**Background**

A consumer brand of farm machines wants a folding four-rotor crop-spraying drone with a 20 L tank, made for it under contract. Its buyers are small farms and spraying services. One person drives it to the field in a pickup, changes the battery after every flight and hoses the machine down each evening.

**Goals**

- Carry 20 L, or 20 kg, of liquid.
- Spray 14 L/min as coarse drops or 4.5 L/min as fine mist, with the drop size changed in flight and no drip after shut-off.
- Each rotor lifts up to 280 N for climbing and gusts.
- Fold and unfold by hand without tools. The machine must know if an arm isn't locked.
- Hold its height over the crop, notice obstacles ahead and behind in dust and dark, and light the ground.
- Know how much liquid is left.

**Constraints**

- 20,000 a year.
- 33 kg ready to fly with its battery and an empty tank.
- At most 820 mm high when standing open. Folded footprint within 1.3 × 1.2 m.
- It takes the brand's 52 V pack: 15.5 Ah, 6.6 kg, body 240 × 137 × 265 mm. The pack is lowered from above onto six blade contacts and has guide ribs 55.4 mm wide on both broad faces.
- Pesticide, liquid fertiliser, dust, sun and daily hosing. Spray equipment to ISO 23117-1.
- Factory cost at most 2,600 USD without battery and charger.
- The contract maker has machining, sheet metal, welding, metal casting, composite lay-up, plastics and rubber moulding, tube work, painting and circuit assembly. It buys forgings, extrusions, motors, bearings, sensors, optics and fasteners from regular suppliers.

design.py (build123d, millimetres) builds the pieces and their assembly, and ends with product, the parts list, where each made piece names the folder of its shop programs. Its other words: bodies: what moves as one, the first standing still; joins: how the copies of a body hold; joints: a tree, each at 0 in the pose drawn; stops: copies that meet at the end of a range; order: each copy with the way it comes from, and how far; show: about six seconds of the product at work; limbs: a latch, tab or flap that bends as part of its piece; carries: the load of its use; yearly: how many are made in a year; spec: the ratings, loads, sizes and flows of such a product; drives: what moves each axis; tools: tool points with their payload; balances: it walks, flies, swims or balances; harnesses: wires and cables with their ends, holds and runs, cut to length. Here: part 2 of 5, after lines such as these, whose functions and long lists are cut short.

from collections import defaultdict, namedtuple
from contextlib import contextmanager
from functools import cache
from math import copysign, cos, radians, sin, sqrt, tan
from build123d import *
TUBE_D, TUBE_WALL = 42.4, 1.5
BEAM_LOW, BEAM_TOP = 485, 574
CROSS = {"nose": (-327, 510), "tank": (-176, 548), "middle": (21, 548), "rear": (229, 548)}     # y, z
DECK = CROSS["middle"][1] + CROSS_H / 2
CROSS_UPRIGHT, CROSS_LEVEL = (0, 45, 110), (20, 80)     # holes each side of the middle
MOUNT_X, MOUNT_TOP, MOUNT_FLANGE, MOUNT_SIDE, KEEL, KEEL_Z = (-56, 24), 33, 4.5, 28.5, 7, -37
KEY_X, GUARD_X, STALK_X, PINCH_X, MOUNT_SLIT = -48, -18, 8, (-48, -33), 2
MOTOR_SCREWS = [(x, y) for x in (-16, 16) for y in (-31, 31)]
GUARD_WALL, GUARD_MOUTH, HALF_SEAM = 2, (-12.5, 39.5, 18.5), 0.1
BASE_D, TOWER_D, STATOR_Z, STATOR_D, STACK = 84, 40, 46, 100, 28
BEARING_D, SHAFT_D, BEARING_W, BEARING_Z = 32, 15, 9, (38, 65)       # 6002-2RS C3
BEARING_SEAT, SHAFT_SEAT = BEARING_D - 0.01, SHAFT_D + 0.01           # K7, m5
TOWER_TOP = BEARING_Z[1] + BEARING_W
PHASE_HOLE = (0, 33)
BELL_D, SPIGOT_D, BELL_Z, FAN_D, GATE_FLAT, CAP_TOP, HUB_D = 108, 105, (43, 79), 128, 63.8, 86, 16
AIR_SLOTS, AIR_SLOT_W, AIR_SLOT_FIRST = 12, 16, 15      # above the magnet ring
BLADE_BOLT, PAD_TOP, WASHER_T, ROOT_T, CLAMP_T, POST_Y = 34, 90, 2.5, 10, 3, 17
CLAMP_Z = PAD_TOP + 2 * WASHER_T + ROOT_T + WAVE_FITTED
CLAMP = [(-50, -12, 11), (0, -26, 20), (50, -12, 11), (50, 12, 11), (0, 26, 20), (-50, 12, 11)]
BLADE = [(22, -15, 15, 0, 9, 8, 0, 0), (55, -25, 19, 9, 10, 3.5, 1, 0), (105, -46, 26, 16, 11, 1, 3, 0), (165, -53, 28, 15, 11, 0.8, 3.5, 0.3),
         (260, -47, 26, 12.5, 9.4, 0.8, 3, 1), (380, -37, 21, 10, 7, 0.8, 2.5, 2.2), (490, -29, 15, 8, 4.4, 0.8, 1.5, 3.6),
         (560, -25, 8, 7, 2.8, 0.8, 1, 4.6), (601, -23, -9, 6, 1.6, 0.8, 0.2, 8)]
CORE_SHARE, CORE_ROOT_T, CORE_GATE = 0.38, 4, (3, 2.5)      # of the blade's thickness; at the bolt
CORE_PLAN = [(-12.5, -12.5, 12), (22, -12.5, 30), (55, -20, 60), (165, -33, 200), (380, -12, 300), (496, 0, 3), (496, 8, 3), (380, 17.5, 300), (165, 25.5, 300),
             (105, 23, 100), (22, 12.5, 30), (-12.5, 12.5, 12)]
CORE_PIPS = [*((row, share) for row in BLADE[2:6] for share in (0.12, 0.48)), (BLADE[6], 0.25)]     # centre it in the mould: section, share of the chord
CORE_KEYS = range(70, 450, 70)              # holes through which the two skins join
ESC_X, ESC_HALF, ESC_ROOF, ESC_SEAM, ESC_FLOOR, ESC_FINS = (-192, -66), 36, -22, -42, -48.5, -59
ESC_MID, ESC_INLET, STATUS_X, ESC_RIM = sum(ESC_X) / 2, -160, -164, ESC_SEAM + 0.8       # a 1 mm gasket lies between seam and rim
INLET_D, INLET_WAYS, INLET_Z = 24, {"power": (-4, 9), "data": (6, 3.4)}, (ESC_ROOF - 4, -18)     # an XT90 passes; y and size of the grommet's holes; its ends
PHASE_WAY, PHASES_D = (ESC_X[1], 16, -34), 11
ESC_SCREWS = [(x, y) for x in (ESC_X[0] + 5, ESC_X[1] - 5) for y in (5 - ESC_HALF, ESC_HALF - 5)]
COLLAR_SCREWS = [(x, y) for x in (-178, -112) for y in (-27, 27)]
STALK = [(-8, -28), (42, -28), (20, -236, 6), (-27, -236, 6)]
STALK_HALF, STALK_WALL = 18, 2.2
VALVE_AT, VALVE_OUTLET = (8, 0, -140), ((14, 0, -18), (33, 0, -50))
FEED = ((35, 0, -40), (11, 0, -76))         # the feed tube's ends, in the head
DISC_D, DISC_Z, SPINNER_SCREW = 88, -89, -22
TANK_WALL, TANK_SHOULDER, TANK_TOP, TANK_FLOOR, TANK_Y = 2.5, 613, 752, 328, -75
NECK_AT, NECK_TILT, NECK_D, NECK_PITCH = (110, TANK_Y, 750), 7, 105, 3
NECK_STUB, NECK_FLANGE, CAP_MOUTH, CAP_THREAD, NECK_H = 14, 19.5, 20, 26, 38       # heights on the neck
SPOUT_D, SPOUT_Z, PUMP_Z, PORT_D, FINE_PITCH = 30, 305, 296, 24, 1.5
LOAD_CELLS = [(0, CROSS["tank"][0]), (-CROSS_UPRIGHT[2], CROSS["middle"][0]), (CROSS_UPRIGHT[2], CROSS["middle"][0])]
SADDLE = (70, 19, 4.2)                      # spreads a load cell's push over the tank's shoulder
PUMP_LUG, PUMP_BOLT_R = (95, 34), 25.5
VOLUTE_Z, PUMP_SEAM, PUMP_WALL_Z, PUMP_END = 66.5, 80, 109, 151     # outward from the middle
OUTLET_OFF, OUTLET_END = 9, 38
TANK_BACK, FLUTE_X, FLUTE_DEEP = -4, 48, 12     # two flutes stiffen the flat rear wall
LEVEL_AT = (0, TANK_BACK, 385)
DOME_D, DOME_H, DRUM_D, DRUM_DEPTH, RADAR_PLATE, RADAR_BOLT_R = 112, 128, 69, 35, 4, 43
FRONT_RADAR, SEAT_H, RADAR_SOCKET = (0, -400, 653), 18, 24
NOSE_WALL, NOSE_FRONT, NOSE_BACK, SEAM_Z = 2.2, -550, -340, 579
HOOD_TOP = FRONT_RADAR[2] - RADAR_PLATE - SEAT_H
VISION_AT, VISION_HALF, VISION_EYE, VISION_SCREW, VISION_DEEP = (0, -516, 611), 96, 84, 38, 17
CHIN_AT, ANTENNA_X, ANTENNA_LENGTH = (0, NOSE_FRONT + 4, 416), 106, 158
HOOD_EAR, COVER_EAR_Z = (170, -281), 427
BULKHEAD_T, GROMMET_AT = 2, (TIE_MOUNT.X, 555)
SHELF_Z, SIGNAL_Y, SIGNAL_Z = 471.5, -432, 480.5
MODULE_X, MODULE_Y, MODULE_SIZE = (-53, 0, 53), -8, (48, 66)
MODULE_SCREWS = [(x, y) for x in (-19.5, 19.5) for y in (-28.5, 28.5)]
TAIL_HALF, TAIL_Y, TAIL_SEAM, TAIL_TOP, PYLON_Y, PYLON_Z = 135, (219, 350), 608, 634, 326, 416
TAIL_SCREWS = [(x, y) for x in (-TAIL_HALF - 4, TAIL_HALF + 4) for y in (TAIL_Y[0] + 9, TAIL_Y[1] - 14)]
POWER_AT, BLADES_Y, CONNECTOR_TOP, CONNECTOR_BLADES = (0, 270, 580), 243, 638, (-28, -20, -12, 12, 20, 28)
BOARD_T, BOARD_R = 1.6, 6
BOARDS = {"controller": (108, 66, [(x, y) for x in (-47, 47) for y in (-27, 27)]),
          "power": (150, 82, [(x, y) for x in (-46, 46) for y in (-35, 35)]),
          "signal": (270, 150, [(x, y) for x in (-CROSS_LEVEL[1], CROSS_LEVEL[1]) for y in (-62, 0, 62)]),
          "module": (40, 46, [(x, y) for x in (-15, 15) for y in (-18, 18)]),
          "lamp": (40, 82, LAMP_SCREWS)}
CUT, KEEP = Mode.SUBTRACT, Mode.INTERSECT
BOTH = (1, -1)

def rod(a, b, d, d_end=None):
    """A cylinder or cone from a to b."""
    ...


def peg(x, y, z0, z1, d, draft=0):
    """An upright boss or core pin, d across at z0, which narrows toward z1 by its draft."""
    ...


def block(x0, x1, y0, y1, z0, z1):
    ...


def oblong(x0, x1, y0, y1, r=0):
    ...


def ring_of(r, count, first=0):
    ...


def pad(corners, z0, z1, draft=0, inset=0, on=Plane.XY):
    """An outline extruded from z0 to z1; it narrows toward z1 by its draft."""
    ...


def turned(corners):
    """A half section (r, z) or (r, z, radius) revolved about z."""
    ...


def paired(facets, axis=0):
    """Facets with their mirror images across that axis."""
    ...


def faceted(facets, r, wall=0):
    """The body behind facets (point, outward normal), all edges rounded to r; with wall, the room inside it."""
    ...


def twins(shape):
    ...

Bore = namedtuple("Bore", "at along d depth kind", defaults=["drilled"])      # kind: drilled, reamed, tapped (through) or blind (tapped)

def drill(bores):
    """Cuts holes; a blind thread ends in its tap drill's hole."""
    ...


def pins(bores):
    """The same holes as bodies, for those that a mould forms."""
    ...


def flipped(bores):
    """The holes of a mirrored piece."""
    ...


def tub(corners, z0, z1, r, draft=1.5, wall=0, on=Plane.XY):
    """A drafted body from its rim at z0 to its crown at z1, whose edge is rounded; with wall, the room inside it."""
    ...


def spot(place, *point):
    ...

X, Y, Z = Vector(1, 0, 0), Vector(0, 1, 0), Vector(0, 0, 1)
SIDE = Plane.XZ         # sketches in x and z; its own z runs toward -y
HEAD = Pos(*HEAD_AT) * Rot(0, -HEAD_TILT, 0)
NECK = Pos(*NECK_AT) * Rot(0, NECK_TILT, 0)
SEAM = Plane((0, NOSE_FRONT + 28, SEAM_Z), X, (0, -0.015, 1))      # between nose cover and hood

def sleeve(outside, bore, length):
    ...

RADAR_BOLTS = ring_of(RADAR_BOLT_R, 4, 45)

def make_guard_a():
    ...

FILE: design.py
def make_guard_b():
    return mirror(make_guard_a(), SIDE)


def make_pod_bumper():
    """A soft cup whose lips grip the guards' edges."""
    x0, x1, half = GUARD_MOUTH
    neck = oblong(x0 + 0.2, x1 - 0.2, -half, half, 6)
    with BuildPart() as bumper:
        add([pad(neck, -62.2, -60.5, 20, -1), pad(neck, -62.2, -65), tub(oblong(x0 - 1, x1 + 1, -half - 1, half + 1, 7), -65, -76, 3, 14)])
        add(tub(neck, -60, -76, 3.6, 5, 2.5), mode=CUT)
    return bumper.part


BASE_THREADS = [Bore((x, y, MOUNT_TOP), Z, 5, 10, "tapped") for x, y in MOTOR_SCREWS]


def base_windows():
    return [pad(oblong(PHASE_HOLE[0] - 9, PHASE_HOLE[0] + 9, s * (PHASE_HOLE[1] - 7), s * (PHASE_HOLE[1] + 6), 6), 31, 39, 3) for s in BOTH]


def make_motor_base(cast=False):
    """A flange and the tower that carries the stator outside and both bearings inside."""
    stock = 0.5 * cast
    low, seat, tower, top = MOUNT_TOP - stock, BEARING_SEAT / 2 - stock, TOWER_D / 2 + stock, TOWER_TOP + stock
    inner = (BEARING_Z[0] + BEARING_W - stock, BEARING_Z[1] + stock)
    with BuildPart() as base:
        add(turned([(seat + 0.5 - stock, low), (BASE_D / 2, low), (BASE_D / 2 - 0.2, 37), (22.5, 37, 1.5), (22.2, STATOR_Z + stock), (tower + stock, STATOR_Z + stock),
                    (tower, top - 0.5), (tower - 0.5, top), (seat + 0.5, top), (seat, top - 0.5), (seat - stock / 2, inner[1]), (14, inner[1]), (14.4, inner[0]),
                    (seat - stock / 2, inner[0]), (seat - stock / 9, low + 0.5)]))
        add([peg(x, y, 36, 41, 10, 3) for x, y in MOTOR_SCREWS])
        add(base_windows(), mode=CUT)
        drill([] if cast else BASE_THREADS)
    return base.part


CAP_THREADS = [*(Bore((s * BLADE_BOLT, 0, PAD_TOP), -Z, 8, 15, "tapped") for s in BOTH), *(Bore((0, s * POST_Y, CLAMP_Z), -Z, 4, 9, "blind") for s in BOTH)]


def cap_cores():
    return [peg(0, 0, TOWER_TOP - 2, CAP_TOP + 1, HUB_D - 0.8, 2), *(peg(s * BLADE_BOLT, 0, 77, PAD_TOP + 1, 6.4, 1.5) for s in BOTH)]


def make_rotor_cap(cast=False):
    """The bell's top: hub, spigot for the magnet ring, the blades' pads, and fan vanes that draw air up through the winding and out by slots in the spigot."""
    stock, under = 0.5 * cast, CAP_TOP - 2.5
    with BuildPart() as cap:
        add(turned([(0, TOWER_TOP), (9.8, TOWER_TOP), (12.5, 77), (13, under, 1), (49, under, 1), (49.6, 74.4), (SPIGOT_D / 2 + stock - 0.5, 74.4), (SPIGOT_D / 2 + stock, 74.9),
                    (SPIGOT_D / 2 + stock * 1.2, BELL_Z[1] - stock), (BELL_D / 2, BELL_Z[1] - stock), (BELL_D / 2 + 0.2, under), (FAN_D / 2, under), (FAN_D / 2, CAP_TOP), (0, CAP_TOP)]))
        add([Rot(0, 0, AIR_SLOT_FIRST + 360 / AIR_SLOTS * k) * pad(oblong(46, 58, -AIR_SLOT_W / 2, AIR_SLOT_W / 2), 74, under, 2) for k in range(AIR_SLOTS)], mode=CUT)
        add([Rot(0, 0, 15 * k) * pad(oblong(BELL_D / 2 - 1, FAN_D / 2 - 0.5, -1, 1), under + 0.2, BELL_Z[1] + 0.5, 3) for k in range(24)])
        add([Rot(0, 0, 60 * k) * pad(oblong(11, 51, -1.5, 1.5), under + 0.2, 79.5, 3) for k in range(6)])
        for s in BOTH:
            add([peg(s * BLADE_BOLT, 0, CAP_TOP - 1, PAD_TOP, 19.5, 3), peg(s * BLADE_BOLT, 0, under + 1, 78.5, 17, 3), peg(0, s * POST_Y, CAP_TOP - 1, CLAMP_Z, 8.4, 1.2)])
        add(cap_cores() + twins(block(GATE_FLAT, FAN_D, -9, 9, under - 1, CAP_TOP)), mode=CUT)
        drill([] if cast else [Bore((0, 0, CAP_TOP), -Z, HUB_D, 14), *CAP_THREADS])
    return cap.part


SHAFT_END, SHAFT_TOP, SHAFT_HEAD, GROOVE_D, GROOVE_W = 34, CAP_TOP + 3, 21, 14.3, 1.3       # groove for DIN 471 15 x 1
SHAFT_SECTION = [(SHAFT_D / 2 - 0.6, SHAFT_END), (SHAFT_SEAT / 2, SHAFT_END + 0.6), (SHAFT_SEAT / 2, TOWER_TOP + 0.5), (HUB_D / 2 + 0.02, TOWER_TOP + 2),
                 (HUB_D / 2 + 0.02, CAP_TOP), (SHAFT_HEAD / 2, CAP_TOP), (SHAFT_HEAD / 2, SHAFT_TOP)]


def make_motor_shaft():
    """Its head and its circlip carry the lift from the cap to the lower bearing."""
    with BuildPart() as shaft:
        add(turned([(0, SHAFT_END), *SHAFT_SECTION, (0, SHAFT_TOP)]))
        add(turned(oblong(GROOVE_D / 2, 9, BEARING_Z[0] - GROOVE_W, BEARING_Z[0])), mode=CUT)
    return shaft.part


CLAMP_HOLES = [(s * x, s * y, d) for s in BOTH for x, y, d in ((BLADE_BOLT, 0, 8.2), (0, POST_Y, 4.5))] + [(0, 0, 16)]


def plate(outline, holes, thickness):
    with BuildPart() as part:
        add(pad(outline, 0, thickness))
        add([peg(x, y, 0, thickness, d) for x, y, d in holes], mode=CUT)
    return part.part


def make_blade_clamp():
    return plate(CLAMP, CLAMP_HOLES, CLAMP_T)


# Chord, thickness, spline parameter. Solid and thickest at quarter chord, the blade keeps its pitch and is free of flutter to 3200 rpm, warm and wet
FOIL = [(0, 0, 0), (0.03, 0.5, 0.1), (0.11, 0.88, 0.24), (0.25, 1, 0.4), (0.6, 0.52, 0.7), (1, 0, 1)]


def blade_line(row, side):
    """The upper (1), lower (-1) or camber (0) line of a blade section."""
    x, tail, nose, pitch, thick, edge, camber, rise = row
    points = [Vector(x, y := nose + (tail - nose) * f, rise + y * tan(radians(pitch)) + 4 * camber * f * (1 - f) + side * (edge + (thick - edge) * h) / 2) for f, h, _ in FOIL]
    return Edge.make_spline(points, parameters=[p for *_, p in FOIL])


def blade_loft(share=1):
    """Through the blade's sections, at that share of their thickness."""
    sections = []
    for row in BLADE:
        top, low = blade_line(row, share), blade_line(row, -share)
        sections.append(Wire([top, Edge.make_line(top @ 1, low @ 1), low, Edge.make_line(low @ 0, top @ 0)]))
    return Solid.make_loft(sections)


@cache
def blade_form():
    """The whole blade, core and skin."""
    with BuildPart() as blade:
        add(blade_loft())
        for s in BOTH:
            add(pad([(-15.2, -15.2, 13.5), (BLADE[0][0] + 0.5, -15.6), (BLADE[0][0] + 0.5, 15.6), (-15.2, 15.2, 13.5)], 0, s * (ROOT_T / 2 - 0.3), 1))
            add(turned([(0, 0), (14.6, 0), (14.4, s * ROOT_T / 2), (0, s * ROOT_T / 2)]))
        for s in BOTH:
            add(peg(0, 0, 0, s * 6, 12.2, -0.6), mode=CUT)
    return blade.part


@cache
def core_room():
    """The core, with its pips left long."""
    with BuildPart() as room:
        add([blade_loft(CORE_SHARE), block(-15, BLADE[0][0] + 1, -14, 14, -CORE_ROOT_T / 2, CORE_ROOT_T / 2)])
        add(pad(CORE_PLAN, -30, 30), mode=KEEP)
        add([peg(x, y, z, z + s * 8, 3, 3) for x, y, z in (blade_line(row, 0) @ share for row, share in CORE_PIPS) for s in BOTH])
        add([peg(x, 0, -30, 30, 3) for x in CORE_KEYS], mode=CUT)
    return room.part


def core_stub():
    """What trimming leaves of the core's gate."""
    (end, *_), (width, depth) = CORE_PLAN[0], CORE_GATE
    return block(end - 0.15, end + 1, -width / 2, width / 2, -depth / 2, depth / 2)


@cache
def make_blade_core_ccw():
    with BuildPart() as core:
        add(core_room())
        add(blade_form(), mode=KEEP)
    return core.part


def make_blade_core_cw():
    return mirror(make_blade_core_ccw(), SIDE)


@cache
def make_blade_ccw():
    with BuildPart() as blade:
        add(blade_form())
        add(core_room(), mode=CUT)
        add(core_stub(), mode=CUT)
    return blade.part


def make_blade_cw():
    return mirror(make_blade_ccw(), SIDE)


# ---------------------------------------------------------------- speed controller

ESC_OUTLINE = oblong(*ESC_X, -ESC_HALF, ESC_HALF, 5)
ALONG_TUBE = ((ESC_X[0] - 5, 0, 0), (ESC_X[1] + 5, 0, 0))


PHASE_NOTCH = oblong(PHASE_WAY[1] - 9, PHASE_WAY[1] + 9, ESC_RIM, -26.5)       # in y and z


def case_openings():
    """For the two grommets."""
    y0, _, _ = PHASE_NOTCH[0]
    y1, top, _ = PHASE_NOTCH[2]
    return [peg(ESC_INLET, 0, ESC_ROOF - 3, ESC_ROOF + 0.5, INLET_D, 1), pad(oblong(ESC_X[1] - 5, ESC_X[1] + 2, y0, y1), ESC_RIM - 0.1, top, 0.6)]


def case_niches():
    return [pad(oblong(-101, -82, s * (ESC_HALF - 1), s * (ESC_HALF + 3)), ESC_RIM - 1, -31, 1.5) for s in BOTH]


LIGHT_HOLES = [Bore((STATUS_X, s * (ESC_HALF - 0.15), -36), -s * Y, 3, 4) for s in BOTH]


def make_controller_case(cast=False):
    with BuildPart() as case:
        add(tub(ESC_OUTLINE, ESC_RIM, ESC_ROOF, 3))
        cradle = oblong(ESC_X[0] + 3, ESC_X[1] - 3, -24, 24, 2.5)
        add(pad(cradle, ESC_ROOF - 1, -0.5, 1))
        drains = pad(oblong(ESC_X[0], ESC_X[1], -5, 5), 0, ESC_ROOF, 2)
        add([tub(ESC_OUTLINE, ESC_RIM, ESC_ROOF, 3, wall=2), pad(cradle, 0, ESC_ROOF, 1, 2.2), drains], mode=CUT)
        add([pad([(x + a, y + b, 3.2 * (a * b * (x - ESC_MID) * y > 0)) for a, b, _ in oblong(-3.5, 3.5, -3.5, 3.5)], ESC_ROOF - 1.7, ESC_RIM, 0.6) for x, y in ESC_SCREWS] +
            [pad([(x - 4.2, y * 0.83), (x + 4.2, y * 0.83), (x + 4.2, y * 1.16, 4), (x - 4.2, y * 1.16, 4)], ESC_ROOF - 1, -0.5, 0.6) for x, y in COLLAR_SCREWS])
        add([peg(x, y, ESC_RIM, ESC_ROOF - 2, 2.35, 0.6) for x, y in ESC_SCREWS] + [peg(x, y, 0, ESC_ROOF + 1, 2.35, 0.6) for x, y in COLLAR_SCREWS], mode=CUT)
        add([pad(oblong(-103, -80, s * (ESC_HALF - 3.2), s * (ESC_HALF - 1)), ESC_ROOF - 1.5, ESC_RIM, 0.6) for s in BOTH])
        add([rod(*ALONG_TUBE, TUBE_D), *case_openings(), *case_niches()], mode=CUT)
        drill([] if cast else LIGHT_HOLES)
    return case.part


SEAM_SHEET = 1
SEAM_WINDOW = [(ESC_MID + sx * x, sy * y, 1) for sx, sy in ((1, 1), (-1, 1), (-1, -1), (1, -1)) for x, y in ((59.5, 27), (54, 27), (54, 32.5))[::sx * sy]]


def make_controller_gasket():
    with BuildPart() as gasket:
        add(plate(ESC_OUTLINE, [(x, y, 3.2) for x, y in ESC_SCREWS], SEAM_SHEET))
        add(pad(SEAM_WINDOW, 0, SEAM_SHEET), mode=CUT)
    return gasket.part


GROMMET_FACE = ESC_X[1] - 2.3      # the case's end wall, inside


def phase_way():
    _, y, z = PHASE_WAY
    return rod((GROMMET_FACE - 1.5, y, z), (ESC_X[1], y, z), PHASES_D, PHASES_D + 0.1)


def make_phase_grommet():
    """Goes onto the three leads before they are soldered, and is bonded to them and into the case's notch with sealant."""
    _, y, _ = PHASE_WAY
    with BuildPart() as grommet:
        add(pad(oblong(y - 10.5, y + 10.5, ESC_RIM, -25.5), GROMMET_FACE, GROMMET_FACE - 1.5, 1.5, on=Plane.YZ))
        add(pad(PHASE_NOTCH, GROMMET_FACE, ESC_X[1], 1.5, on=Plane.YZ))
        add(phase_way(), mode=CUT)
    return grommet.part


COLLAR_HOLES = [Bore((x, y, 3), -Z, 3.2, 4) for x, y in COLLAR_SCREWS]


def make_controller_collar():
    """The screws draw it and the case's cradle onto the tube; its dowel clocks them."""
    r = TUBE_D / 2
    with BuildPart() as collar:
        add(Plane.YZ * turned([(r, ESC_X[0] + 2), (r + 1.8, ESC_X[0] + 3), (r + 1.8, ESC_X[1] - 1), (r, ESC_X[1])]))
        for x in sorted({x for x, _ in COLLAR_SCREWS}):
            add(Plane.YZ * turned([(r + 1, x - 11), (r + 2.6, x - 10), (r + 2.6, x + 10), (r + 1, x + 11)]))
            add(pad(oblong(x - 7, x + 7, -31.5, 31.5, 4), 0, 3, 2) - rod(*ALONG_TUBE, TUBE_D + 2))
        add(peg(ESC_MID, 0, r + 0.5, r - 2.2, 4, 1))
        split(bisect_by=Plane.XY)
        drill(COLLAR_HOLES)
    return collar.part


SINK_HOLES = [Bore((x, y, ESC_FLOOR - 2.5), Z, 3.2, 11) for x, y in ESC_SCREWS]
SINK_THREADS = [Bore((ESC_MID + x, y, ESC_FLOOR), -Z, 3, 5, "blind") for x, y in BOARDS["controller"][2]]


def make_controller_heat_sink(cast=False):
    with BuildPart() as sink:
        add(tub(ESC_OUTLINE, ESC_SEAM, ESC_FLOOR - 2.5, 1.5, 2))
        add(pad(ESC_OUTLINE, ESC_SEAM, ESC_FLOOR, 3, 2), mode=CUT)
        add([peg(x, y, ESC_FLOOR - 1, ESC_SEAM, 7.6, 2) for x, y in ESC_SCREWS])
        add([pad(oblong(ESC_MID + x - 1.1, ESC_MID + x + 1.1, -33, 33), ESC_FLOOR - 2, ESC_FINS, 2) for x in range(-39, 40, 6)])
        add([peg(*b.at[:2], ESC_FLOOR - 2, ESC_FINS + 1, 7, 2) for b in SINK_THREADS])
        drill([] if cast else SINK_HOLES + SINK_THREADS)
    return sink.part


# ---------------------------------------------------------------- atomizer

BARREL = [(0, 6), (15, 5), (24, -4), (24, -38), (20, -46), (21, -69), (0, -70)]
STALK_SCREWS = [Bore((STALK_X, KEEL + 2.5, KEEL_Z), -Y, 4.5, 3.5), Bore(Vector(VALVE_AT) + Y * STALK_HALF, -Y, 4.5, 3.2), Bore(spot(HEAD, 0, 20.5, SPINNER_SCREW), -Y, 4.5, 3.5)]


def stalk_skin(wall):
    outline = [(x, z + 12 * (k < 2), *r) for k, (x, z, *r) in enumerate(STALK)]
    barrel = [(r and r - wall, z - wall * ((k < 3) - (k > 4)) * (0.5 if k == 2 else 1)) for k, (r, z) in enumerate(BARREL)]
    return tub(outline, 1, -STALK_HALF, 5, 1.5, wall, SIDE) + HEAD * Rot(0, 0, -90) * turned(barrel)


def stalk_openings():
    """The top, a notch for the keel, and half holes for the valve's outlet, the feed tube and the motor's nose."""
    outlet = [Vector(VALVE_AT) + p for p in VALVE_OUTLET]
    return [pad(oblong(-30, 60, STALK[0][1], 0), 2, -25, -1, on=SIDE), pad(oblong(-20, -4, KEEL_Z - 5.4, -20), 1, -KEEL - 0.1, 1, on=SIDE),
            rod(*outlet, 12.2), HEAD * rod(*FEED, 6), HEAD * peg(0, 0, -60, -75, 16.2)]


@cache
def make_stalk_a():
    with BuildPart() as stalk:
        rib = tub([(-6, -72, 1.4), (-2.5, -72, 1.4), (-14, -215, 1.4), (-17.5, -215, 1.4)], 1 - STALK_HALF, -STALK_HALF - 1.5, 0.8, 5, on=SIDE)
        band = HEAD * Rot(0, 0, -90) * turned([(19, -51), (21.3, -52), (21.4, -56), (19, -57)])
        add([stalk_skin(0), rib, band])
        room = stalk_skin(STALK_WALL)
        for b, foot in ((STALK_SCREWS[0], KEEL), (STALK_SCREWS[2], 18)):
            x, y, z = b.at
            room -= rod((x, foot, z), (x, 30, z), 12.4, 13.2)
            add(rod((x, y, z), (x, 30, z), 8.4, 9.2), mode=CUT)
        add(room, mode=CUT)
        split(bisect_by=SIDE.offset(-HALF_SEAM), keep=Keep.BOTTOM)
        add(stalk_openings() + pins(STALK_SCREWS), mode=CUT)
    return stalk.part


def make_stalk_b():
    return mirror(make_stalk_a(), SIDE)


FEED_LENGTH = round((Vector(FEED[0]) - Vector(FEED[1])).length)


def make_feed_tube():
    return sleeve(6, 5, FEED_LENGTH)


DISC_POSTS = ring_of(24, 6, 5)


def disc_vanes(z, first):
    return [Rot(0, 0, 10 * k) * pad(oblong(first + 8 * (k % 2), DISC_D / 2 - 2.5, -0.6, 0.6), z - 0.3, z + 3, 2) for k in range(36)]


def make_lower_disc():
    """z = 0 is its underside. The hub has a flat for the motor's shaft; vanes split the liquid on its way to the rim."""
    with BuildPart() as disc:
        add([peg(0, 0, 0, 2, DISC_D, 3), peg(0, 0, 1, 14, 10, 1), *disc_vanes(2, 28)])
        add([Pos(x, y, 0) * turned([(0, 1), (2.2, 1), (2, 9), (1.27, 9), (1.25, 11), (0, 11)]) for x, y in DISC_POSTS])
        add(rod(Z * 3, Z * 14, 5, 5.25) - pad([(2, 2), (2.13, 15), (5, 15), (5, 2)], -5, 5, on=SIDE), mode=CUT)
        add(peg(0, 0, 0, 3, 3.2), mode=CUT)
    return disc.part


def make_upper_disc():
    with BuildPart() as disc:
        add(turned([(19, 0), (DISC_D / 2 - 1, 0), (DISC_D / 2 - 1.1, 2), (21.2, 2), (20.6, 8), (19.2, 8)]))
        add(disc_vanes(2, 28))
        add([peg(x, y, 0, 2, 2.5) for x, y in DISC_POSTS], mode=CUT)
    return disc.part


# ---------------------------------------------------------------- tank and pumps

TANK_HEAD = paired([((198, 0, 0), (1, 0, 0)), ((0, 0, TANK_TOP), (0, 0, 1)), ((0, 0, TANK_SHOULDER), (0, 0, -1)), ((175, 0, TANK_TOP), (1, 0, 0.85)),
                    ((0, -200, 0), (0, -1, 0)), ((100, -200, 0), (0.35, -1, 0)), ((0, -200, 732), (0, -1, 1.2)), ((0, 45, 0), (0, 1, 0)),
                    ((165, 45, 0), (1, 1, 0)), ((0, 45, 732), (0, 1, 1))])
TANK_BODY = paired([((151, 0, 600), (1, 0, -0.04)), ((0, 0, 660), (0, 0, 1)), ((0, 0, TANK_FLOOR), (0, 0, -1)), ((0, -155, 0), (0, -1, 0)), ((0, TANK_BACK, 0), (0, 1, 0)),
                    ((0, -155, 410), (0, -1, -0.25)), ((108, -155, 0), (0.7, -1, 0)), ((0, TANK_BACK, 354), (0, 1, -0.6)), ((100, -155, 392), (0.35, -1, -0.5))])
TANK_BROW = paired([((0, -214, 0), (0, -1, 0)), ((0, -150, 0), (0, 1, 0)), ((76, -214, 0), (1, -1, 0)), ((0, -214, 708), (0, -0.8, 1)), ((0, -214, 642), (0, -0.6, -1))])
TANK_SUMP = paired([((0, 0, 315), (0, 0, -1)), ((0, 0, 362), (0, 0, 1)), ((36, 0, 315), (0.5, 0, -1)), ((90, 0, 0), (1, 0, 0)),
                    ((0, -104, 315), (0, -1, -0.6)), ((0, -46, 315), (0, 1, -0.6))])
TANK_GROOVE = paired([((0, -147, 0), (0, 1, 0)), ((0, -147, 408), (0, 1, 0.25)), ((0, -190, 0), (0, -1, 0)), ((14, -147, 0), (1, 0.3, 0)),
                      ((0, -132, 356), (0, 0.5, -1)), ((0, -147, 570), (0, 0.6, 1))])
TANK_WAIST = [((137, 0, 0), (-1, 0, 0)), ((190, 0, 0), (1, 0, 0)), ((137, 0, 402), (-0.8, 0, 1)), ((0, 0, 280), (0, 0, -1)), ((0, -220, 0), (0, -1, 0)), ((0, 60, 0), (0, 1, 0))]
TANK_FLUTE = [((0, TANK_BACK - FLUTE_DEEP, 0), (0, -1, 0)), ((0, 30, 0), (0, 1, 0)), ((0, TANK_BACK - FLUTE_DEEP, 585), (0, -0.8, 1)), ((0, TANK_BACK - FLUTE_DEEP, 378), (0, -0.8, -1)),
              *(((FLUTE_X + s * 7, TANK_BACK - FLUTE_DEEP, 0), (s, -0.4, 0)) for s in BOTH)]


def blend(body, other, r, cut=False):
    """Joins or cuts, and rounds the seam."""
    whole = body - other if cut else body + other
    return whole.fillet(r, new_edges(body, other, combined=whole))


@cache
def tank_skin(wall, neck=NECK_STUB):
    skin = blend(faceted(TANK_HEAD, 12, wall), faceted(TANK_BODY, 12, wall), 4 + wall)
    skin = blend(skin, faceted(TANK_BROW, 9, wall), 3 + wall)
    skin = blend(skin, faceted(TANK_SUMP, 9, wall), 4 + wall)
    for groove in (faceted(TANK_GROOVE, 4, -wall), *twins(faceted(TANK_FLUTE, 4, -wall)), *twins(faceted(TANK_WAIST, 4, -wall))):
        skin = blend(skin, groove, 4 - wall, cut=True)
    skin = blend(skin, Pos(0, TANK_Y, 0) * turned([(0, SPOUT_Z + wall), (SPOUT_D / 2 - wall, SPOUT_Z + wall, wall / 2), (SPOUT_D / 2 - wall, 325), (0, 325)]), 1 + wall)
    return blend(skin, NECK * peg(0, 0, -30, neck + wall, NECK_D - 2 * wall), 3 + wall)


def pump_at(sx):
    """z outward along the pump's axis, y up."""
    return Plane((0, TANK_Y, PUMP_Z), (0, sx, 0), (sx, 0, 0)).location


TANK_NUTS = [*(Bore((x, y, TANK_SHOULDER), Z, 8, 6) for x, y in LOAD_CELLS), *(Bore(spot(pump_at(s), PUMP_LUG[1], TANK_FLOOR - PUMP_Z, PUMP_LUG[0]), Z, 8, 6) for s in BOTH)]
TANK_BORES = [*TANK_NUTS, Bore((0, TANK_Y, SPOUT_Z), Z, 21, 10), Bore(LEVEL_AT, -Y, 12, 7)]


def make_tank():
    with BuildPart() as tank:
        add(tank_skin(0))
        add(tank_skin(TANK_WALL), mode=CUT)
        drill(TANK_BORES)
    return tank.part


def make_tank_saddle():
    length, width, t = SADDLE
    with BuildPart() as saddle:
        add(pad(oblong(-length / 2, length / 2, -width / 2, width / 2, 6), -t, 0, 1))
        add([peg(0, 0, 0, -1.2, 13.5, 1), peg(0, 0, 0, -t, 5.6, 1)], mode=CUT)
    return saddle.part


def make_neck_ring(cast=False):
    """Carries the cap's thread; it is hot-plate welded to the tank."""
    r = NECK_D / 2
    with BuildPart() as ring:
        add(turned([(r - 3.4, NECK_STUB), (r + 1, NECK_STUB), (r + 0.9, NECK_FLANGE), (r + 0.4 * cast, NECK_FLANGE), (r + 0.2 * cast, NECK_H), (r - 4.2, NECK_H)]))
    return ring.part


CAP_SEAL = 1.6      # the gasket, squeezed from 2


def make_tank_cap(cast=False):
    lid, r = NECK_H + CAP_SEAL, NECK_D / 2
    with BuildPart() as cap:
        add(turned([(0, lid), (r - 1.8 * cast, lid), (r - 1.62 * cast, CAP_THREAD), (r + 0.3, CAP_THREAD), (r + 0.4, CAP_MOUTH), (55.3, CAP_MOUTH), (55.6, lid),
                    (58, lid), (57.8, lid + 3), (0, lid + 3)]))
        for k in range(12):
            lobe = oblong(53.5, 62.5, -8, 8, 2.5)
            add([Rot(0, 0, 30 * k) * pad(lobe, lid, z, 1) for z in (lid + 3, 29)])
            add(Rot(0, 0, 30 * k) * pad(oblong(55.8, 60.3, -5.6, 5.6, 1), 29, lid, 1), mode=CUT)
        add([Rot(0, 0, 60 * k) * pad(oblong(48, 60, -2.2, 2.2, 1.5), lid + 2, lid + 14, 4) for k in range(6)])
        add(peg(0, 0, lid, lid + 3, 8), mode=CUT)
    return cap.part


CAP_GASKET = (NECK_D, 94, 2)


def make_cap_gasket():
    return sleeve(*CAP_GASKET)


PORT_THREAD, NUT_MOUTH, PORT_END, SUMP_LOW, DRAIN_TOP = 24, 26, 36, -13, -5.6
PLUG_SEAT, SEAL_CONE = SUMP_LOW - 1.6, 10.75                # 2 mm O-rings, squeezed by a fifth; the radius at which a union nut's cone starts


def sump_ports():
    return [Plane((0, 0, 0), z_dir=s * X) * turned([(0, 10), (5.4, 10), (5.6, 24), (7.95, 24), (8.1, PORT_END), (0, PORT_END)]) for s in BOTH]


def make_sump(cast=False):
    """Spin-welded onto the tank's spout: a port for each pump, and a drain through which the strainer comes out."""
    ledge, r = SPOUT_Z - PUMP_Z, SPOUT_D / 2
    threaded = [(r - 0.8, SUMP_LOW + 2)] if cast else [(r, SUMP_LOW + 2), (r, DRAIN_TOP), (r - 0.88, DRAIN_TOP)]
    with BuildPart() as sump:
        add(turned([(0, SUMP_LOW), (17.8, SUMP_LOW), (18, 0), (17.8, 17), (0, 17)]))
        add([Plane((0, 0, 0), z_dir=s * X) * turned([(0, 10), (9, 10), (9, 20), (PORT_D / 2, PORT_THREAD), (PORT_D / 2, PORT_END), (0, PORT_END)]) for s in BOTH])
        add([turned([(0, SUMP_LOW), (r + 0.2, SUMP_LOW), (r + 0.1, SUMP_LOW + 2), *threaded, (r - 1.05, ledge - 1.5), (10, ledge - 1.5), (10, ledge), (r, ledge), (r + 0.1, 17), (0, 17)]),
             *sump_ports()], mode=CUT)
    return sump.part


def make_drain_plug(cast=False):
    r, top = SPOUT_D / 2, DRAIN_TOP - 0.5
    with BuildPart() as plug:
        add(turned([(0, PLUG_SEAT), (12.3, PLUG_SEAT), (12.4, top), (r + 0.15 * cast, top), (r + 0.25 * cast, PLUG_SEAT), (19, PLUG_SEAT), (18.8, PLUG_SEAT - 3), (0, PLUG_SEAT - 3)]))
        add(pad(oblong(-2, 2, -14, 14, 1.5), PLUG_SEAT - 2, PLUG_SEAT - 9, 3))
    return plug.part


def make_union_nut(cast=False):
    """It seats on the port's end, and its 45 degree cone crushes the O-ring against that end and the pump's spigot."""
    r, bore = PORT_D / 2, 8.3
    with BuildPart() as nut:
        add(turned([(r - 0.8 * cast, NUT_MOUTH), (r + 2.8, NUT_MOUTH), (r + 2.6, 39.8), (bore, 39.8), (bore, PORT_END + SEAL_CONE - bore), (SEAL_CONE, PORT_END), (r - 0.92 * cast, PORT_END)]))
        add([Rot(0, 0, 45 * k) * pad(oblong(r + 2, r + 4.5, -1.5, 1.5, 0.8), NUT_MOUTH, 39.3, 1) for k in range(8)])
    return nut.part


PUMP_BOLTS = ring_of(PUMP_BOLT_R, 4, 45)


def pump_ears(z0, z1, inner):
    return [Rot(0, 0, 45 + 90 * k) * pad([(inner, -3.5), (PUMP_BOLT_R + 3.6, -3.5, 3.3), (PUMP_BOLT_R + 3.6, 3.5, 3.3), (inner, 3.5)], z0, z1, 0.6) for k in range(4)]


def volute_outlet():
    return rod((5, -OUTLET_OFF, VOLUTE_Z), (OUTLET_END, -OUTLET_OFF, VOLUTE_Z), 7, 7.7)


def make_pump_volute():
    """Its mouth is a cone that leads the O-ring into the gland and centres the can's flange."""
    with BuildPart() as volute:
        add(turned([(0, 24.5), (7.4, 24.5), (7.85, 25.5), (8.2, 58), (21.9, 58, 2), (22.2, VOLUTE_Z), (22, PUMP_SEAM), (0, PUMP_SEAM)]))
        add(Plane((0, -OUTLET_OFF, VOLUTE_Z), z_dir=X) * turned([(0, 12), (5, 12), (5, 31), (5.6, 32), (4.7, OUTLET_END), (0, OUTLET_END)]))
        add(pump_ears(VOLUTE_Z, PUMP_SEAM, 21) + [Rot(0, 0, 45 * k) * pad(oblong(7, 13, -1.1, 1.1), 59, 42, 1) for k in range(8)])
        add([turned([(0, 24), (5.3, 24), (5.7, 61), (17.85, 61), (18, 74), (19.4, 74), (19.44, 77.5), (20.33, PUMP_SEAM), (0, PUMP_SEAM)]), volute_outlet()], mode=CUT)
        add([peg(x, y, PUMP_SEAM, VOLUTE_Z, 3.5, 0.6) for x, y in PUMP_BOLTS], mode=CUT)
    return volute.part


def make_pump_can():
    """The closed barrier between the liquid and the driving magnets."""
    with BuildPart() as can:
        add(turned([(0, 100), (11.8, 100, 1), (12.05, PUMP_SEAM), (20.25, PUMP_SEAM), (19.36, 77.5), (17.82, 77.5), (17.76, 73), (15.8, 73), (15.7, 77.5),
                    (10.7, 77.5), (10.45, 98), (4, 98), (3.9, 92), (2.08, 92), (2.02, 98), (0, 98)]))
    return can.part

def make_impeller():
    with BuildPart() as impeller:
        add(turned([(2.3, 70), (16.5, 70), (16.45, 72), (6, 72), (5.9, 81.5), (4.98, 81.5), (4.88, 91.6), (2.07, 91.6)]))
        add([Rot(0, 0, 60 * k) * pad([(5.5, 0.9), (11, 0.9, 6), (15.6, -3), (14.4, -4.3), (10.4, -0.9, 4), (5.5, -0.9)], 70.5, 62, 1) for k in range(6)])
    return impeller.part


PUMP_MOTOR_SCREWS = ring_of(12.5, 2, 90)
LUG_TOP = TANK_FLOOR - PUMP_Z - 1.2


def make_pump_housing():
    with BuildPart() as housing:
        add(turned([(19, PUMP_SEAM), (21.6, PUMP_SEAM), (21.2, PUMP_WALL_Z), (5, PUMP_WALL_Z), (5.05, PUMP_WALL_Z - 3), (18.6, PUMP_WALL_Z - 3)]))
        add(pump_ears(PUMP_SEAM, PUMP_WALL_Z, 20))
        add(pad([(3, 20), (6.5, 19.5), (6.5, LUG_TOP - 4, 1), (42, LUG_TOP - 4), (42, LUG_TOP + 0.1), (3, LUG_TOP + 0.1, 3)], PUMP_SEAM, 104, 0.55))
        add([peg(x, y, z, z + s * 13, 2.35, 0.6) for x, y in PUMP_BOLTS for z, s in ((PUMP_SEAM, 1), (PUMP_WALL_Z, -1))], mode=CUT)
        add([peg(x, y, PUMP_WALL_Z - 3, PUMP_WALL_Z, 3.4) for x, y in PUMP_MOTOR_SCREWS], mode=CUT)
        z, x = PUMP_LUG
        add(pad([(x - 2.9, 105), (x - 2.7, z - 2.8, 2.6), (x + 2.7, z - 2.8, 2.6), (x + 2.9, 105)], -40, -20, on=SIDE), mode=CUT)
    return housing.part


def pump_lead_notch():
    return pad(oblong(-25, 25, -2.8, 2.8), PUMP_WALL_Z - 1, PUMP_WALL_Z + 8, 1)


def make_pump_cover():
    outline = [(-20.5, -20.5, 19), (20.5, -20.5, 19), (20.5, 8, 8), (11, 19, 3), (11, 30, 4), (-11, 30, 4), (-11, 19, 3), (-20.5, 8, 8)]
    with BuildPart() as cover:
        add([tub(outline, PUMP_WALL_Z, PUMP_END, 2.6, 0.8), *pump_ears(PUMP_WALL_Z, PUMP_WALL_Z + 3, 19)])
        add([tub(outline, PUMP_WALL_Z, PUMP_END, 2.6, 0.8, 1.8), pump_lead_notch()], mode=CUT)
        add([peg(x, y, PUMP_WALL_Z, PUMP_WALL_Z + 3, 3.2) for x, y in PUMP_BOLTS], mode=CUT)
    return cover.part


# ---------------------------------------------------------------- radars

DOME_WALL, DOME_SCREW_Z = 2.2, 7.5
DOME_CORD, DOME_GAP = 2, 1.55               # a soft O-ring under the dome's rim; close holes keep it squeezed
DOME_HOLES = [Bore((x, y, DOME_SCREW_Z), (-x, -y, 0), 3.2, 4) for x, y in ring_of(DOME_D / 2, 3, 60)]
SPIGOT_R = DOME_D / 2 - DOME_WALL - 0.3
RADAR_THREADS = [*(Bore((x, y, -RADAR_PLATE), Z, 4, 10, "tapped") for x, y in RADAR_BOLTS),
                 *(Bore((x, y, DOME_SCREW_Z), (-x, -y, 0), 3, 5.5, "tapped") for x, y in ring_of(SPIGOT_R, 3, 60))]


def dome(stub):
    r, w = DOME_D / 2, DOME_WALL
    crown = [(7, DOME_H), (6.8, DOME_H + 17), (0, DOME_H + 17), (0, DOME_H + 15), (4.6, DOME_H + 15), (4.8, DOME_H - w)] if stub else [(0, DOME_H), (0, DOME_H - w)]
    with BuildPart() as part:
        add(turned([(r, 0), (r - 0.15, 12), (r - 0.7, 12.5), (r - 2.4, DOME_H, 5), *crown, (r - 2.4 - w, DOME_H - w, 3), (r - w - 0.15, 12), (r - w, 0)]))
    return part.part


def radar_dome(stub, cast):
    with BuildPart() as part:
        add(dome(stub))
        drill([] if cast else DOME_HOLES)
    return part.part


def make_front_dome(cast=False):
    return radar_dome(False, cast)


def make_rear_dome(cast=False):
    return radar_dome(True, cast)


SCAN_SCREWS = ring_of(15, 2, 90)
DRUM_HOLES = [Bore((x, y, -DRUM_DEPTH), Z, d, 3.5) for x, y, d in [(RADAR_SOCKET, 0, 9), *((x, y, 3.4) for x, y in SCAN_SCREWS)]]
DRUM_FLOOR, SOCKET_END = 2.5 - DRUM_DEPTH, -7 - DRUM_DEPTH


def make_radar_base(cast=False):
    r = DRUM_D / 2
    with BuildPart() as base:
        add(turned([(0, -DRUM_DEPTH), (r - 0.7, -DRUM_DEPTH, 2), (r, -RADAR_PLATE), (DOME_D / 2, -RADAR_PLATE), (DOME_D / 2 - 0.1, -DOME_GAP), (SPIGOT_R + 0.15, -DOME_GAP), (SPIGOT_R - 0.05, 11.5),
                    (SPIGOT_R - 3.8, 11.5), (SPIGOT_R - 4.3, -1.5, 1), (r - 2, -1.5, 2), (r - 2.9, DRUM_FLOOR, 1), (0, DRUM_FLOOR)]))
        add([peg(x, y, -2, 4, 8, 3) for x, y in RADAR_BOLTS])
        drill(DRUM_HOLES + ([] if cast else RADAR_THREADS))
    return base.part


def seat_holes():
    return [peg(0, 0, SEAT_H - 3, SEAT_H + 1, DRUM_D + 0.8, 2), *(peg(x, y, -1, SEAT_H + 1, 5.6, 1.5) for x, y in RADAR_BOLTS)]


def make_radar_seat():
    r = DOME_D / 2
    with BuildPart() as seat:
        add(turned([(r - 1.8, 0), (r + 2.5, 0), (r + 2.4, 2), (r + 0.4, 4), (r, SEAT_H), (0, SEAT_H), (0, SEAT_H - 2), (r - 2.3, SEAT_H - 2, 1)]))
        add([peg(x, y, SEAT_H - 1, 0, 10.5, 2) for x, y in RADAR_BOLTS])
        add(seat_holes(), mode=CUT)
    return seat.part


ANGLE_R = 4


def angle(width, length, height, t, flat_holes, upright_holes):
    """Bent once: the foot runs from y = 0 toward -y, the upright stands at y = 0."""
    with BuildPart() as part:
        add(pad([(-length, 0), (0, 0, 2 * t), (0, height), (-t, height), (-t, t, t), (-length, t)], -width / 2, width / 2, on=Plane.YZ))
        fillet(part.edges().filter_by(Axis.Z).group_by(Axis.Y)[0] + part.edges().filter_by(Axis.Y).group_by(Axis.Z)[-1], ANGLE_R)
        add([peg(x, y, 0, t, d) for x, y, d in flat_holes] + [rod((x, 0, z), (x, -t, z), d) for x, z, d in upright_holes], mode=CUT)
    return part.part


SCAN_OFF, SCAN_TOP = 7, -4                  # panel and bracket balance each other about the axis
PANEL_BRACKET = (36, 17, 100, 2, [(x, -11, 3.4) for x in (-10, 10)], [(0, z, 3.4) for z in (35, 90)])
SCAN_THREADS = [(x, y + SCAN_OFF) for x, y, _ in PANEL_BRACKET[4]]
BRACKET_THREADS = [(0, SIGNAL_Y - NOSE_BACK + y, 3) for x, y in BOARDS["signal"][2] if x > 0]
BRACKET_WAYS = [(s * (CROSS_LEVEL[1] - MODULE_X[2] - x), SIGNAL_Y - NOSE_BACK + MODULE_Y + y, 6.5) for x, y in MODULE_SCREWS if x > 0 for s in BOTH]      # to the modules' screws
SHELF_W, SHELF_LENGTH, SHELF_T, POST_T, POST_H, POST_BOLT = 34, 164, 3, 4, 56, CROSS["nose"][1] - SHELF_Z       # the board bracket
CHEEK_T, CHEEK_DROP, CHEEK_REACH = 3, 17, 14.5          # its sides: under the shelf, and before the post
SHELF_BORES = [*(Bore((x, y, SHELF_T), -Z, d, SHELF_T + 1, "tapped") for x, y, d in BRACKET_THREADS), Bore((0, 0, POST_BOLT), -Y, 4.5, POST_T + 3)]


def make_panel_bracket():
    return angle(*PANEL_BRACKET)


def shelf_ways():
    return [peg(x, y, 0, SHELF_T + 1, d, -2) for x, y, d in BRACKET_WAYS]


def make_board_bracket(cast=False):
    """A shelf and a post between two deep cheeks, so that the flight controller on it doesn't ring with the rotors."""
    half, inside, brim = SHELF_W / 2, SHELF_W / 2 - CHEEK_T, POST_T - (POST_H - POST_BOLT) * tan(radians(1))
    side = [(0, -CHEEK_DROP), (0, POST_H), (-CHEEK_REACH / 2, POST_H, 2), (0.5 - CHEEK_REACH, POST_BOLT / 2, 20), (-CHEEK_REACH, SHELF_T, 1.5),
            (-SHELF_LENGTH - 1, SHELF_T), (-SHELF_LENGTH - 1, -SHELF_T), (-2 * CHEEK_REACH, -CHEEK_DROP, 20)]
    with BuildPart() as bracket:
        add([pad(oblong(-half, half, -SHELF_LENGTH, 9, ANGLE_R), 0, z, 1) for z in (POST_H, -CHEEK_DROP)])
        add(pad(side, -half, half, on=Plane.YZ), mode=KEEP)
        add(tub(oblong(-inside, inside, -2 * CHEEK_REACH, -brim, 3), POST_H, SHELF_T, 1.5, 1), mode=CUT)
        add(tub(oblong(-inside, inside, -SHELF_LENGTH - 9, -CHEEK_T, 3), -CHEEK_DROP, 0, 1.5, 2.5), mode=CUT)
        add(shelf_ways(), mode=CUT)
        drill([] if cast else SHELF_BORES)
    return bracket.part


# ---------------------------------------------------------------- nose

CREASE = (73, NOSE_FRONT, 541)
FLARE = ((149, -499, SEAM_Z), (1, -0.385, 0))
NOSE = paired([((0, *CREASE[1:]), (0, -1, -0.17)), (CREASE, (0.37, -1, -0.17)), ((0, *CREASE[1:]), (0, -1, 0.7)), (CREASE, (0.29, -1, 0.7)), ((0, 0, 596), (0, 0, 1)),
               ((149, -520, 0), (1, -0.015, 0)), ((149, -500, 478), (1, -0.02, -0.6)), ((0, -530, 450), (0, -0.015, -1)), ((0, -310, 0), (0, 1, 0)),
               ((149, -511, 478), (0.37, -1, -0.8))])
NOSE_RECESS = paired([((0, NOSE_FRONT + 10, 538), (0, 1, 0.17)), ((50, NOSE_FRONT + 10, 538), (0.45, 1, 0.17)), ((0, -620, 0), (0, -1, 0)),
                      ((0, 0, 620), (0, 0, 1)), ((0, 0, 400), (0, 0, -1))])
NOSE_FLARE = paired([FLARE, ((187, -400, 0), (1, -0.015, 0)), ((187, -400, 560), (1, -0.02, -0.8)), ((0, NOSE_BACK, 538), (0, -0.02, -1)),
                     ((0, -497, 0), (0, -1, 0)), ((0, 0, 605), (0, 0, 1)), ((0, -300, 0), (0, 1, 0))])
CHIN = paired([(CHIN_AT, (0, -1, 0)), ((37, NOSE_FRONT, 0), (1, -0.015, 0)), ((0, NOSE_FRONT, 399), (0, -0.015, -1)), ((37, NOSE_FRONT, 410), (1, -0.02, -1)),
               ((0, CHIN_AT[1], 442), (0, -1, 0.8)), ((0, 0, 480), (0, 0, 1)), ((0, -320, 0), (0, 1, 0))])
ANTENNA_SEAT = Plane((ANTENNA_X, -495, 437), X, (0, -0.015, -1))
RIDGE = [(ANTENNA_SEAT.origin, ANTENNA_SEAT.z_dir), ((0, -519, 450), (0, -1, 0)), ((0, -519, 454), (0, -1, 1)), ((0, -519, 446), (0, -1, -0.9)), ((0, 0, 476), (0, 0, 1)), ((0, -320, 0), (0, 1, 0)),
         *(((ANTENNA_X + s * 24, -519, 455), (s, -0.015, -0.25)) for s in BOTH)]
RIDGE_STEP = [((0, -522, 0), (0, -1, 0)), ((0, -504, 0), (0, 1, 0)), ((0, -522, 456), (0, -0.3, 1)), ((0, -522, 443), (0, -0.1, -1)),
              *(((ANTENNA_X + s * 16, -522, 450), (s, -0.1, 0)) for s in BOTH)]
RIDGE_BROW = [((ANTENNA_X, -526, 466), (0.37, -1, -0.1)), ((0, -490, 0), (0, 1, 0)), ((0, -526, 480), (0, -0.5, 1)), ((0, -526, 463), (0, -0.1, -1)),
              *(((ANTENNA_X + s * 26, -526, 470), (s, -0.1, 0)) for s in BOTH)]
CHEEK = Plane(Vector(FLARE[0]) + Vector(0.385, 1, 0) * 20 - Z * 7, z_dir=FLARE[1])
CHEEK_SCREW = Bore(CHEEK.origin, -CHEEK.z_dir, 3.4, 4)
COVER_BORES = [CHEEK_SCREW, Bore(ANTENNA_SEAT.origin, -ANTENNA_SEAT.z_dir, 8.2, 6)]
COVER_BORES += flipped(COVER_BORES)
COVER_HOLES = [Bore(Vector(CHIN_AT) - Z * 3, Y, 14, 3.2), *(Bore((s * ANTENNA_X, NOSE_BACK - 3, COVER_EAR_Z), Y, 4.5, 4) for s in BOTH)]


@cache
def nose_skin(wall):
    face = faceted(NOSE, 5, wall) - faceted(NOSE_RECESS, 8, -wall)
    return face.fuse(faceted(NOSE_FLARE, 4, wall), faceted(CHIN, 5, wall), *(step for facets, r in ((RIDGE, 4), (RIDGE_STEP, 3), (RIDGE_BROW, 3)) for step in twins(faceted(facets, r, wall))))


def make_nose_cover(cast=False):
    with BuildPart() as cover:
        add(nose_skin(0))
        add([pad(oblong(x - 6.5, x + 6.5, COVER_EAR_Z - 6, 440, 4), -NOSE_BACK, 3 - NOSE_BACK, 2, on=SIDE) for x in (-ANTENNA_X, ANTENNA_X)])
        add(nose_skin(NOSE_WALL), mode=CUT)
        add(twins(pad(oblong(92, 143, 573, 590, 2), 540, 495, 0.6, on=SIDE) - faceted(NOSE, 5, 1)), mode=CUT)
        split(bisect_by=SEAM, keep=Keep.BOTTOM)
        split(bisect_by=SIDE.offset(-NOSE_BACK))
        drill(COVER_HOLES + ([] if cast else COVER_BORES))
    return cover.part


HOOD = paired([((0, 0, HOOD_TOP), (0, 0, 1)), ((187.5, 0, 581), (1, 0, 0.03)), ((187, 0, 587), (1, 0, 0.8)), ((0, -522, SEAM_Z), (0, -1, 1)), ((73, -522, SEAM_Z), (0.29, -1, 1)),
               (FLARE[0], (1, -0.385, 0.42)), ((0, -290, SEAM_Z), (0, 1, 0.05)), ((0, -292, 614), (0, 1, 1)), ((0, 0, 560), (0, 0, -1))])
GNSS_AT = (122, -354, HOOD_TOP + 4.5)       # behind the front rotors' circles
SHOULDER = [(GNSS_AT, (0, 0, 1)), ((0, 0, 620), (0, 0, -1)), *((Vector(GNSS_AT) + Vector(x * 21, y * 32, 0), (x, y, 0.6)) for x, y in ((1, 0), (-1, 0), (0, 1), (0, -1)))]
VISION = Plane(VISION_AT, X, (0, -1, 0.02))
PEDESTAL = paired([(VISION_AT, tuple(VISION.z_dir)), ((68, 0, 611), (1, 0, 0.04)), ((0, 0, 627), (0, 0, 1)), ((0, -450, 0), (0, 1, 0)), ((0, 0, 570), (0, 0, -1))])
HOOD_BORES = [Bore(CHEEK.origin - CHEEK.z_dir * (NOSE_WALL + 0.15), -CHEEK.z_dir, 4, 7), Bore(spot(VISION.location, VISION_SCREW, 0, 0), -VISION.z_dir, 4.5, 4.5)]
HOOD_BORES += flipped(HOOD_BORES) + [Bore(VISION_AT, -VISION.z_dir, 14, 7)]
HOOD_HOLES = [Bore((*FRONT_RADAR[:2], HOOD_TOP), -Z, DRUM_D + 1, 3.2), *(Bore((x, FRONT_RADAR[1] + y, HOOD_TOP), -Z, 4.5, 3.2) for x, y in RADAR_BOLTS)]
HOOD_EAR_TOP = 586


def hood_skin(wall):
    return faceted(HOOD, 4, wall).fuse(faceted(PEDESTAL, 3.5, wall), *twins(faceted(SHOULDER, 3, wall)))


def hood_ear_holes():
    return twins(peg(*HOOD_EAR, BEAM_TOP - 2, HOOD_EAR_TOP + 1, 4.8, 0.6))


def make_nose_hood(cast=False):
    x, y = HOOD_EAR
    tab = Plane(CHEEK.origin, -CHEEK.z_dir, Z)
    with BuildPart() as hood:
        add(hood_skin(0))
        add(twins(pad(oblong(x - 7, x + 7, y - 14, y + 6.5, 4), SEAM_Z, HOOD_EAR_TOP, 2)))
        add(hood_skin(NOSE_WALL), mode=CUT)
        split(bisect_by=SEAM)
        add(twins(peg(x, y, HOOD_EAR_TOP - 1, BEAM_TOP - 0.3, 10, 1)))
        add(twins(pad(oblong(NOSE_WALL + 0.15, NOSE_WALL + 4.2, -6, 6, 1), -6, 30, -0.6, on=tab) & faceted(HOOD, 4, 1)))
        add(hood_ear_holes(), mode=CUT)
        drill(HOOD_HOLES + ([] if cast else HOOD_BORES))
    return hood.part


def whole(half):
    """An outline from its right half."""
    return half + [(-x, *rest) for x, *rest in half[::-1]]


BULKHEAD = whole([(30, 396, 3), (40, 406, 3), (40, 447, 3), (80, 447, 3), (86, 434, 3), (98, 434, 2), (98, 419, 5), (114, 419, 5), (114, 434, 2), (127, 434, 3), (152, 477, 3), (152, 581, 3)])
BULKHEAD_HOLES = [(s * x, z, d) for s in BOTH for x, z, d in [(*GROMMET_AT, 40), (ANTENNA_X, COVER_EAR_Z, 4.5), *((x, CROSS["nose"][1], 4.5) for x in CROSS_LEVEL)]]


def make_bulkhead():
    return plate(BULKHEAD, BULKHEAD_HOLES, BULKHEAD_T)


VISION_OUTLINE = oblong(-VISION_HALF, VISION_HALF, -13, 13, 8)
VISION_HOLES, VISION_BACK_T = [(0, 0, 14), (VISION_SCREW, 0, 4.5), (-VISION_SCREW, 0, 4.5)], 1.5


def make_vision_back():
    return plate(VISION_OUTLINE, VISION_HOLES, VISION_BACK_T)


def vision_openings():
    return twins(peg(VISION_EYE, 0, VISION_DEEP - 3, VISION_DEEP + 1, 12.3, 1.5)) + twins(peg(VISION_SCREW, 0, -1, 12, 5.2, 1.5))


def make_vision_bar():
    """z forward. A camera looks out of each raised end."""
    dip = lambda wall: pad([(-74 - wall / 2, VISION_DEEP + 3), (-62 - wall / 2, VISION_DEEP - 3 - wall), (62 + wall / 2, VISION_DEEP - 3 - wall), (74 + wall / 2, VISION_DEEP + 3)], -20, 20, on=SIDE)
    with BuildPart() as bar:
        add(tub(VISION_OUTLINE, 0, VISION_DEEP, 3, 2) - dip(0))
        add(tub(VISION_OUTLINE, 0, VISION_DEEP, 3, 2, 1.8) - Pos(0, 0, -2) * dip(0), mode=CUT)
        add(twins(peg(VISION_SCREW, 0, VISION_DEEP - 4, 0, 12.5, 2)))
        add(twins(peg(VISION_SCREW, 0, VISION_DEEP, 11, 9, 2)) + vision_openings(), mode=CUT)
    return bar.part


BEZEL_DEEP, CHIN_EYE = 11, -3


def make_chin_bezel():
    outline = whole([(23, -15, 4), (32, -6, 4), (32, 15, 5)])
    with BuildPart() as bezel:
        add([tub(outline, 0, BEZEL_DEEP, 2.5, 5), *twins(tub(oblong(8, 10.4, CHIN_EYE - 6, CHIN_EYE + 5, 1), BEZEL_DEEP - 1, BEZEL_DEEP + 2, 0.6, 3))])
        add([tub(outline, 0, BEZEL_DEEP, 2.5, 5, 2), peg(0, CHIN_EYE, 5, BEZEL_DEEP, 12.2)], mode=CUT)
    return bezel.part


MODULE_OUTLINE = oblong(-MODULE_SIZE[0] / 2, MODULE_SIZE[0] / 2, -MODULE_SIZE[1] / 2, MODULE_SIZE[1] / 2, 4.5)
MODULE_H, MODULE_BOARD_Z, GASKET_SHEET, GASKET_T = 14, 3.8, 2.5, 2       # the gasket, free and squeezed
MODULE_THREADS = [*(Bore((x, y, 0), Z, 3, 7, "blind") for x, y in MODULE_SCREWS), *(Bore((x, y, MODULE_BOARD_Z + BOARD_T), Z, 3, 4.5, "blind") for x, y in BOARDS["module"][2])]


VENT_HOLE = Bore((2.5, 18, MODULE_H - 1.8), Z, 2, 2.5)       # between two fins, under a membrane: the barometer breathes through it


def make_module_cover(cast=False):
    with BuildPart() as cover:
        add(tub(MODULE_OUTLINE, 0, MODULE_H, 2.5, 2))
        add(tub(MODULE_OUTLINE, 0, MODULE_H, 2.5, 2, 1.8), mode=CUT)
        add([peg(b.at[0], b.at[1], b.at[2], MODULE_H - 1, 6 if b.at[2] else 6.4, -1.5) for b in MODULE_THREADS])
        add([pad(oblong(x - 1, x + 1, -29, 29), MODULE_H - 0.5, MODULE_H + 6, 2.5) for x in range(-20, 21, 5)])
        drill([] if cast else [*MODULE_THREADS, VENT_HOLE])
    return cover.part


GASKET_WINDOW = whole([(14.5, -30, 1), (14.5, -23.5, 2), (21, -23.5, 1), (21, 23.5, 1), (14.5, 23.5, 2), (14.5, 30, 1)])
GASKET_OUTLINE = oblong(-24.5, 24.5, -33.5, 33.5, 5)


def make_module_gasket():
    with BuildPart() as gasket:
        add(plate(GASKET_OUTLINE, [(x, y, 3.4) for x, y in MODULE_SCREWS], GASKET_SHEET))
        add(pad(GASKET_WINDOW, 0, GASKET_SHEET), mode=CUT)
    return gasket.part


# ---------------------------------------------------------------- tail

TAIL = oblong(-TAIL_HALF, TAIL_HALF, *TAIL_Y, 7)
POWER_SCREWS = [(POWER_AT[0] + x, POWER_AT[1] + y) for x, y in BOARDS["power"][2]]
TUB_DRAINS = [(60, PYLON_Y, DECK, 4), (ANTENNA_X + 11, PYLON_Y + 7, PYLON_Z, 2.5)]
TUB_HOLES = [Bore((s * x, y, z), Z, d, 3.2) for s in BOTH for x, y, z, d in ((CROSS_UPRIGHT[2], CROSS["rear"][0], DECK, 5.5), (ANTENNA_X + 4, PYLON_Y, PYLON_Z, 8.2), *TUB_DRAINS)]
CONNECTOR = oblong(-36, 36, BLADES_Y - 9, BLADES_Y + 9, 2.5)


def tail_ears(z1):
    return [pad(oblong(x - copysign(5.5, x), x + copysign(3.6, x), y - 3.6, y + 3.6, 2), TAIL_SEAM, z1, 1) for x, y in TAIL_SCREWS]


def tub_notches():
    return twins(pad(oblong(TAIL_HALF - 6, TAIL_HALF + 2, 238, 312), TAIL_SEAM + 1, 577, 2))


def make_tail_tub():
    pylons = lambda wall: twins(tub(oblong(ANTENNA_X - 14, ANTENNA_X + 22, PYLON_Y - 18, PYLON_Y + 18, 9), DECK + 8, PYLON_Z, 3.5, 1.5, wall))
    with BuildPart() as part:
        add([tub(TAIL, TAIL_SEAM, DECK, 3.5), *pylons(0), *tail_ears(TAIL_SEAM - 10)])
        add([tub(TAIL, TAIL_SEAM, DECK, 3.5, wall=NOSE_WALL), *pylons(NOSE_WALL), *tub_notches()], mode=CUT)
        add([peg(x, y, DECK + 1, POWER_AT[2], 7, 1) for x, y in POWER_SCREWS])
        add([peg(x, y, POWER_AT[2], DECK + 2, 2.35, 0.6) for x, y in POWER_SCREWS] + [peg(x, y, TAIL_SEAM, TAIL_SEAM - 8, 2.35, 0.6) for x, y in TAIL_SCREWS], mode=CUT)
        drill(TUB_HOLES)
    return part.part


def lid_window():
    return pad(oblong(-37, 37, BLADES_Y - 10, BLADES_Y + 10, 3), TAIL_TOP - 4, TAIL_TOP + 1, 2)


def make_tail_lid():
    slope = lambda wall: Plane((0, TAIL_Y[1], TAIL_SEAM + 8), X, (0, 1, 2)).offset(-wall) * block(-200, 200, -99, 99, 0, 50)
    with BuildPart() as lid:
        add([tub(TAIL, TAIL_SEAM, TAIL_TOP, 5) - slope(0), *tail_ears(TAIL_SEAM + 3)])
        add([tub(TAIL, TAIL_SEAM, TAIL_TOP, 5, wall=NOSE_WALL) - slope(NOSE_WALL), lid_window()], mode=CUT)
        add([peg(x, y, TAIL_SEAM, TAIL_SEAM + 3, 3.2) for x, y in TAIL_SCREWS], mode=CUT)
    return lid.part


COLLAR_OUTLINE, COLLAR_WINDOW, COLLAR_SHEET = oblong(-44, 44, BLADES_Y - 17, BLADES_Y + 17, 6), oblong(-35.8, 35.8, BLADES_Y - 8.8, BLADES_Y + 8.8, 2.3), 2
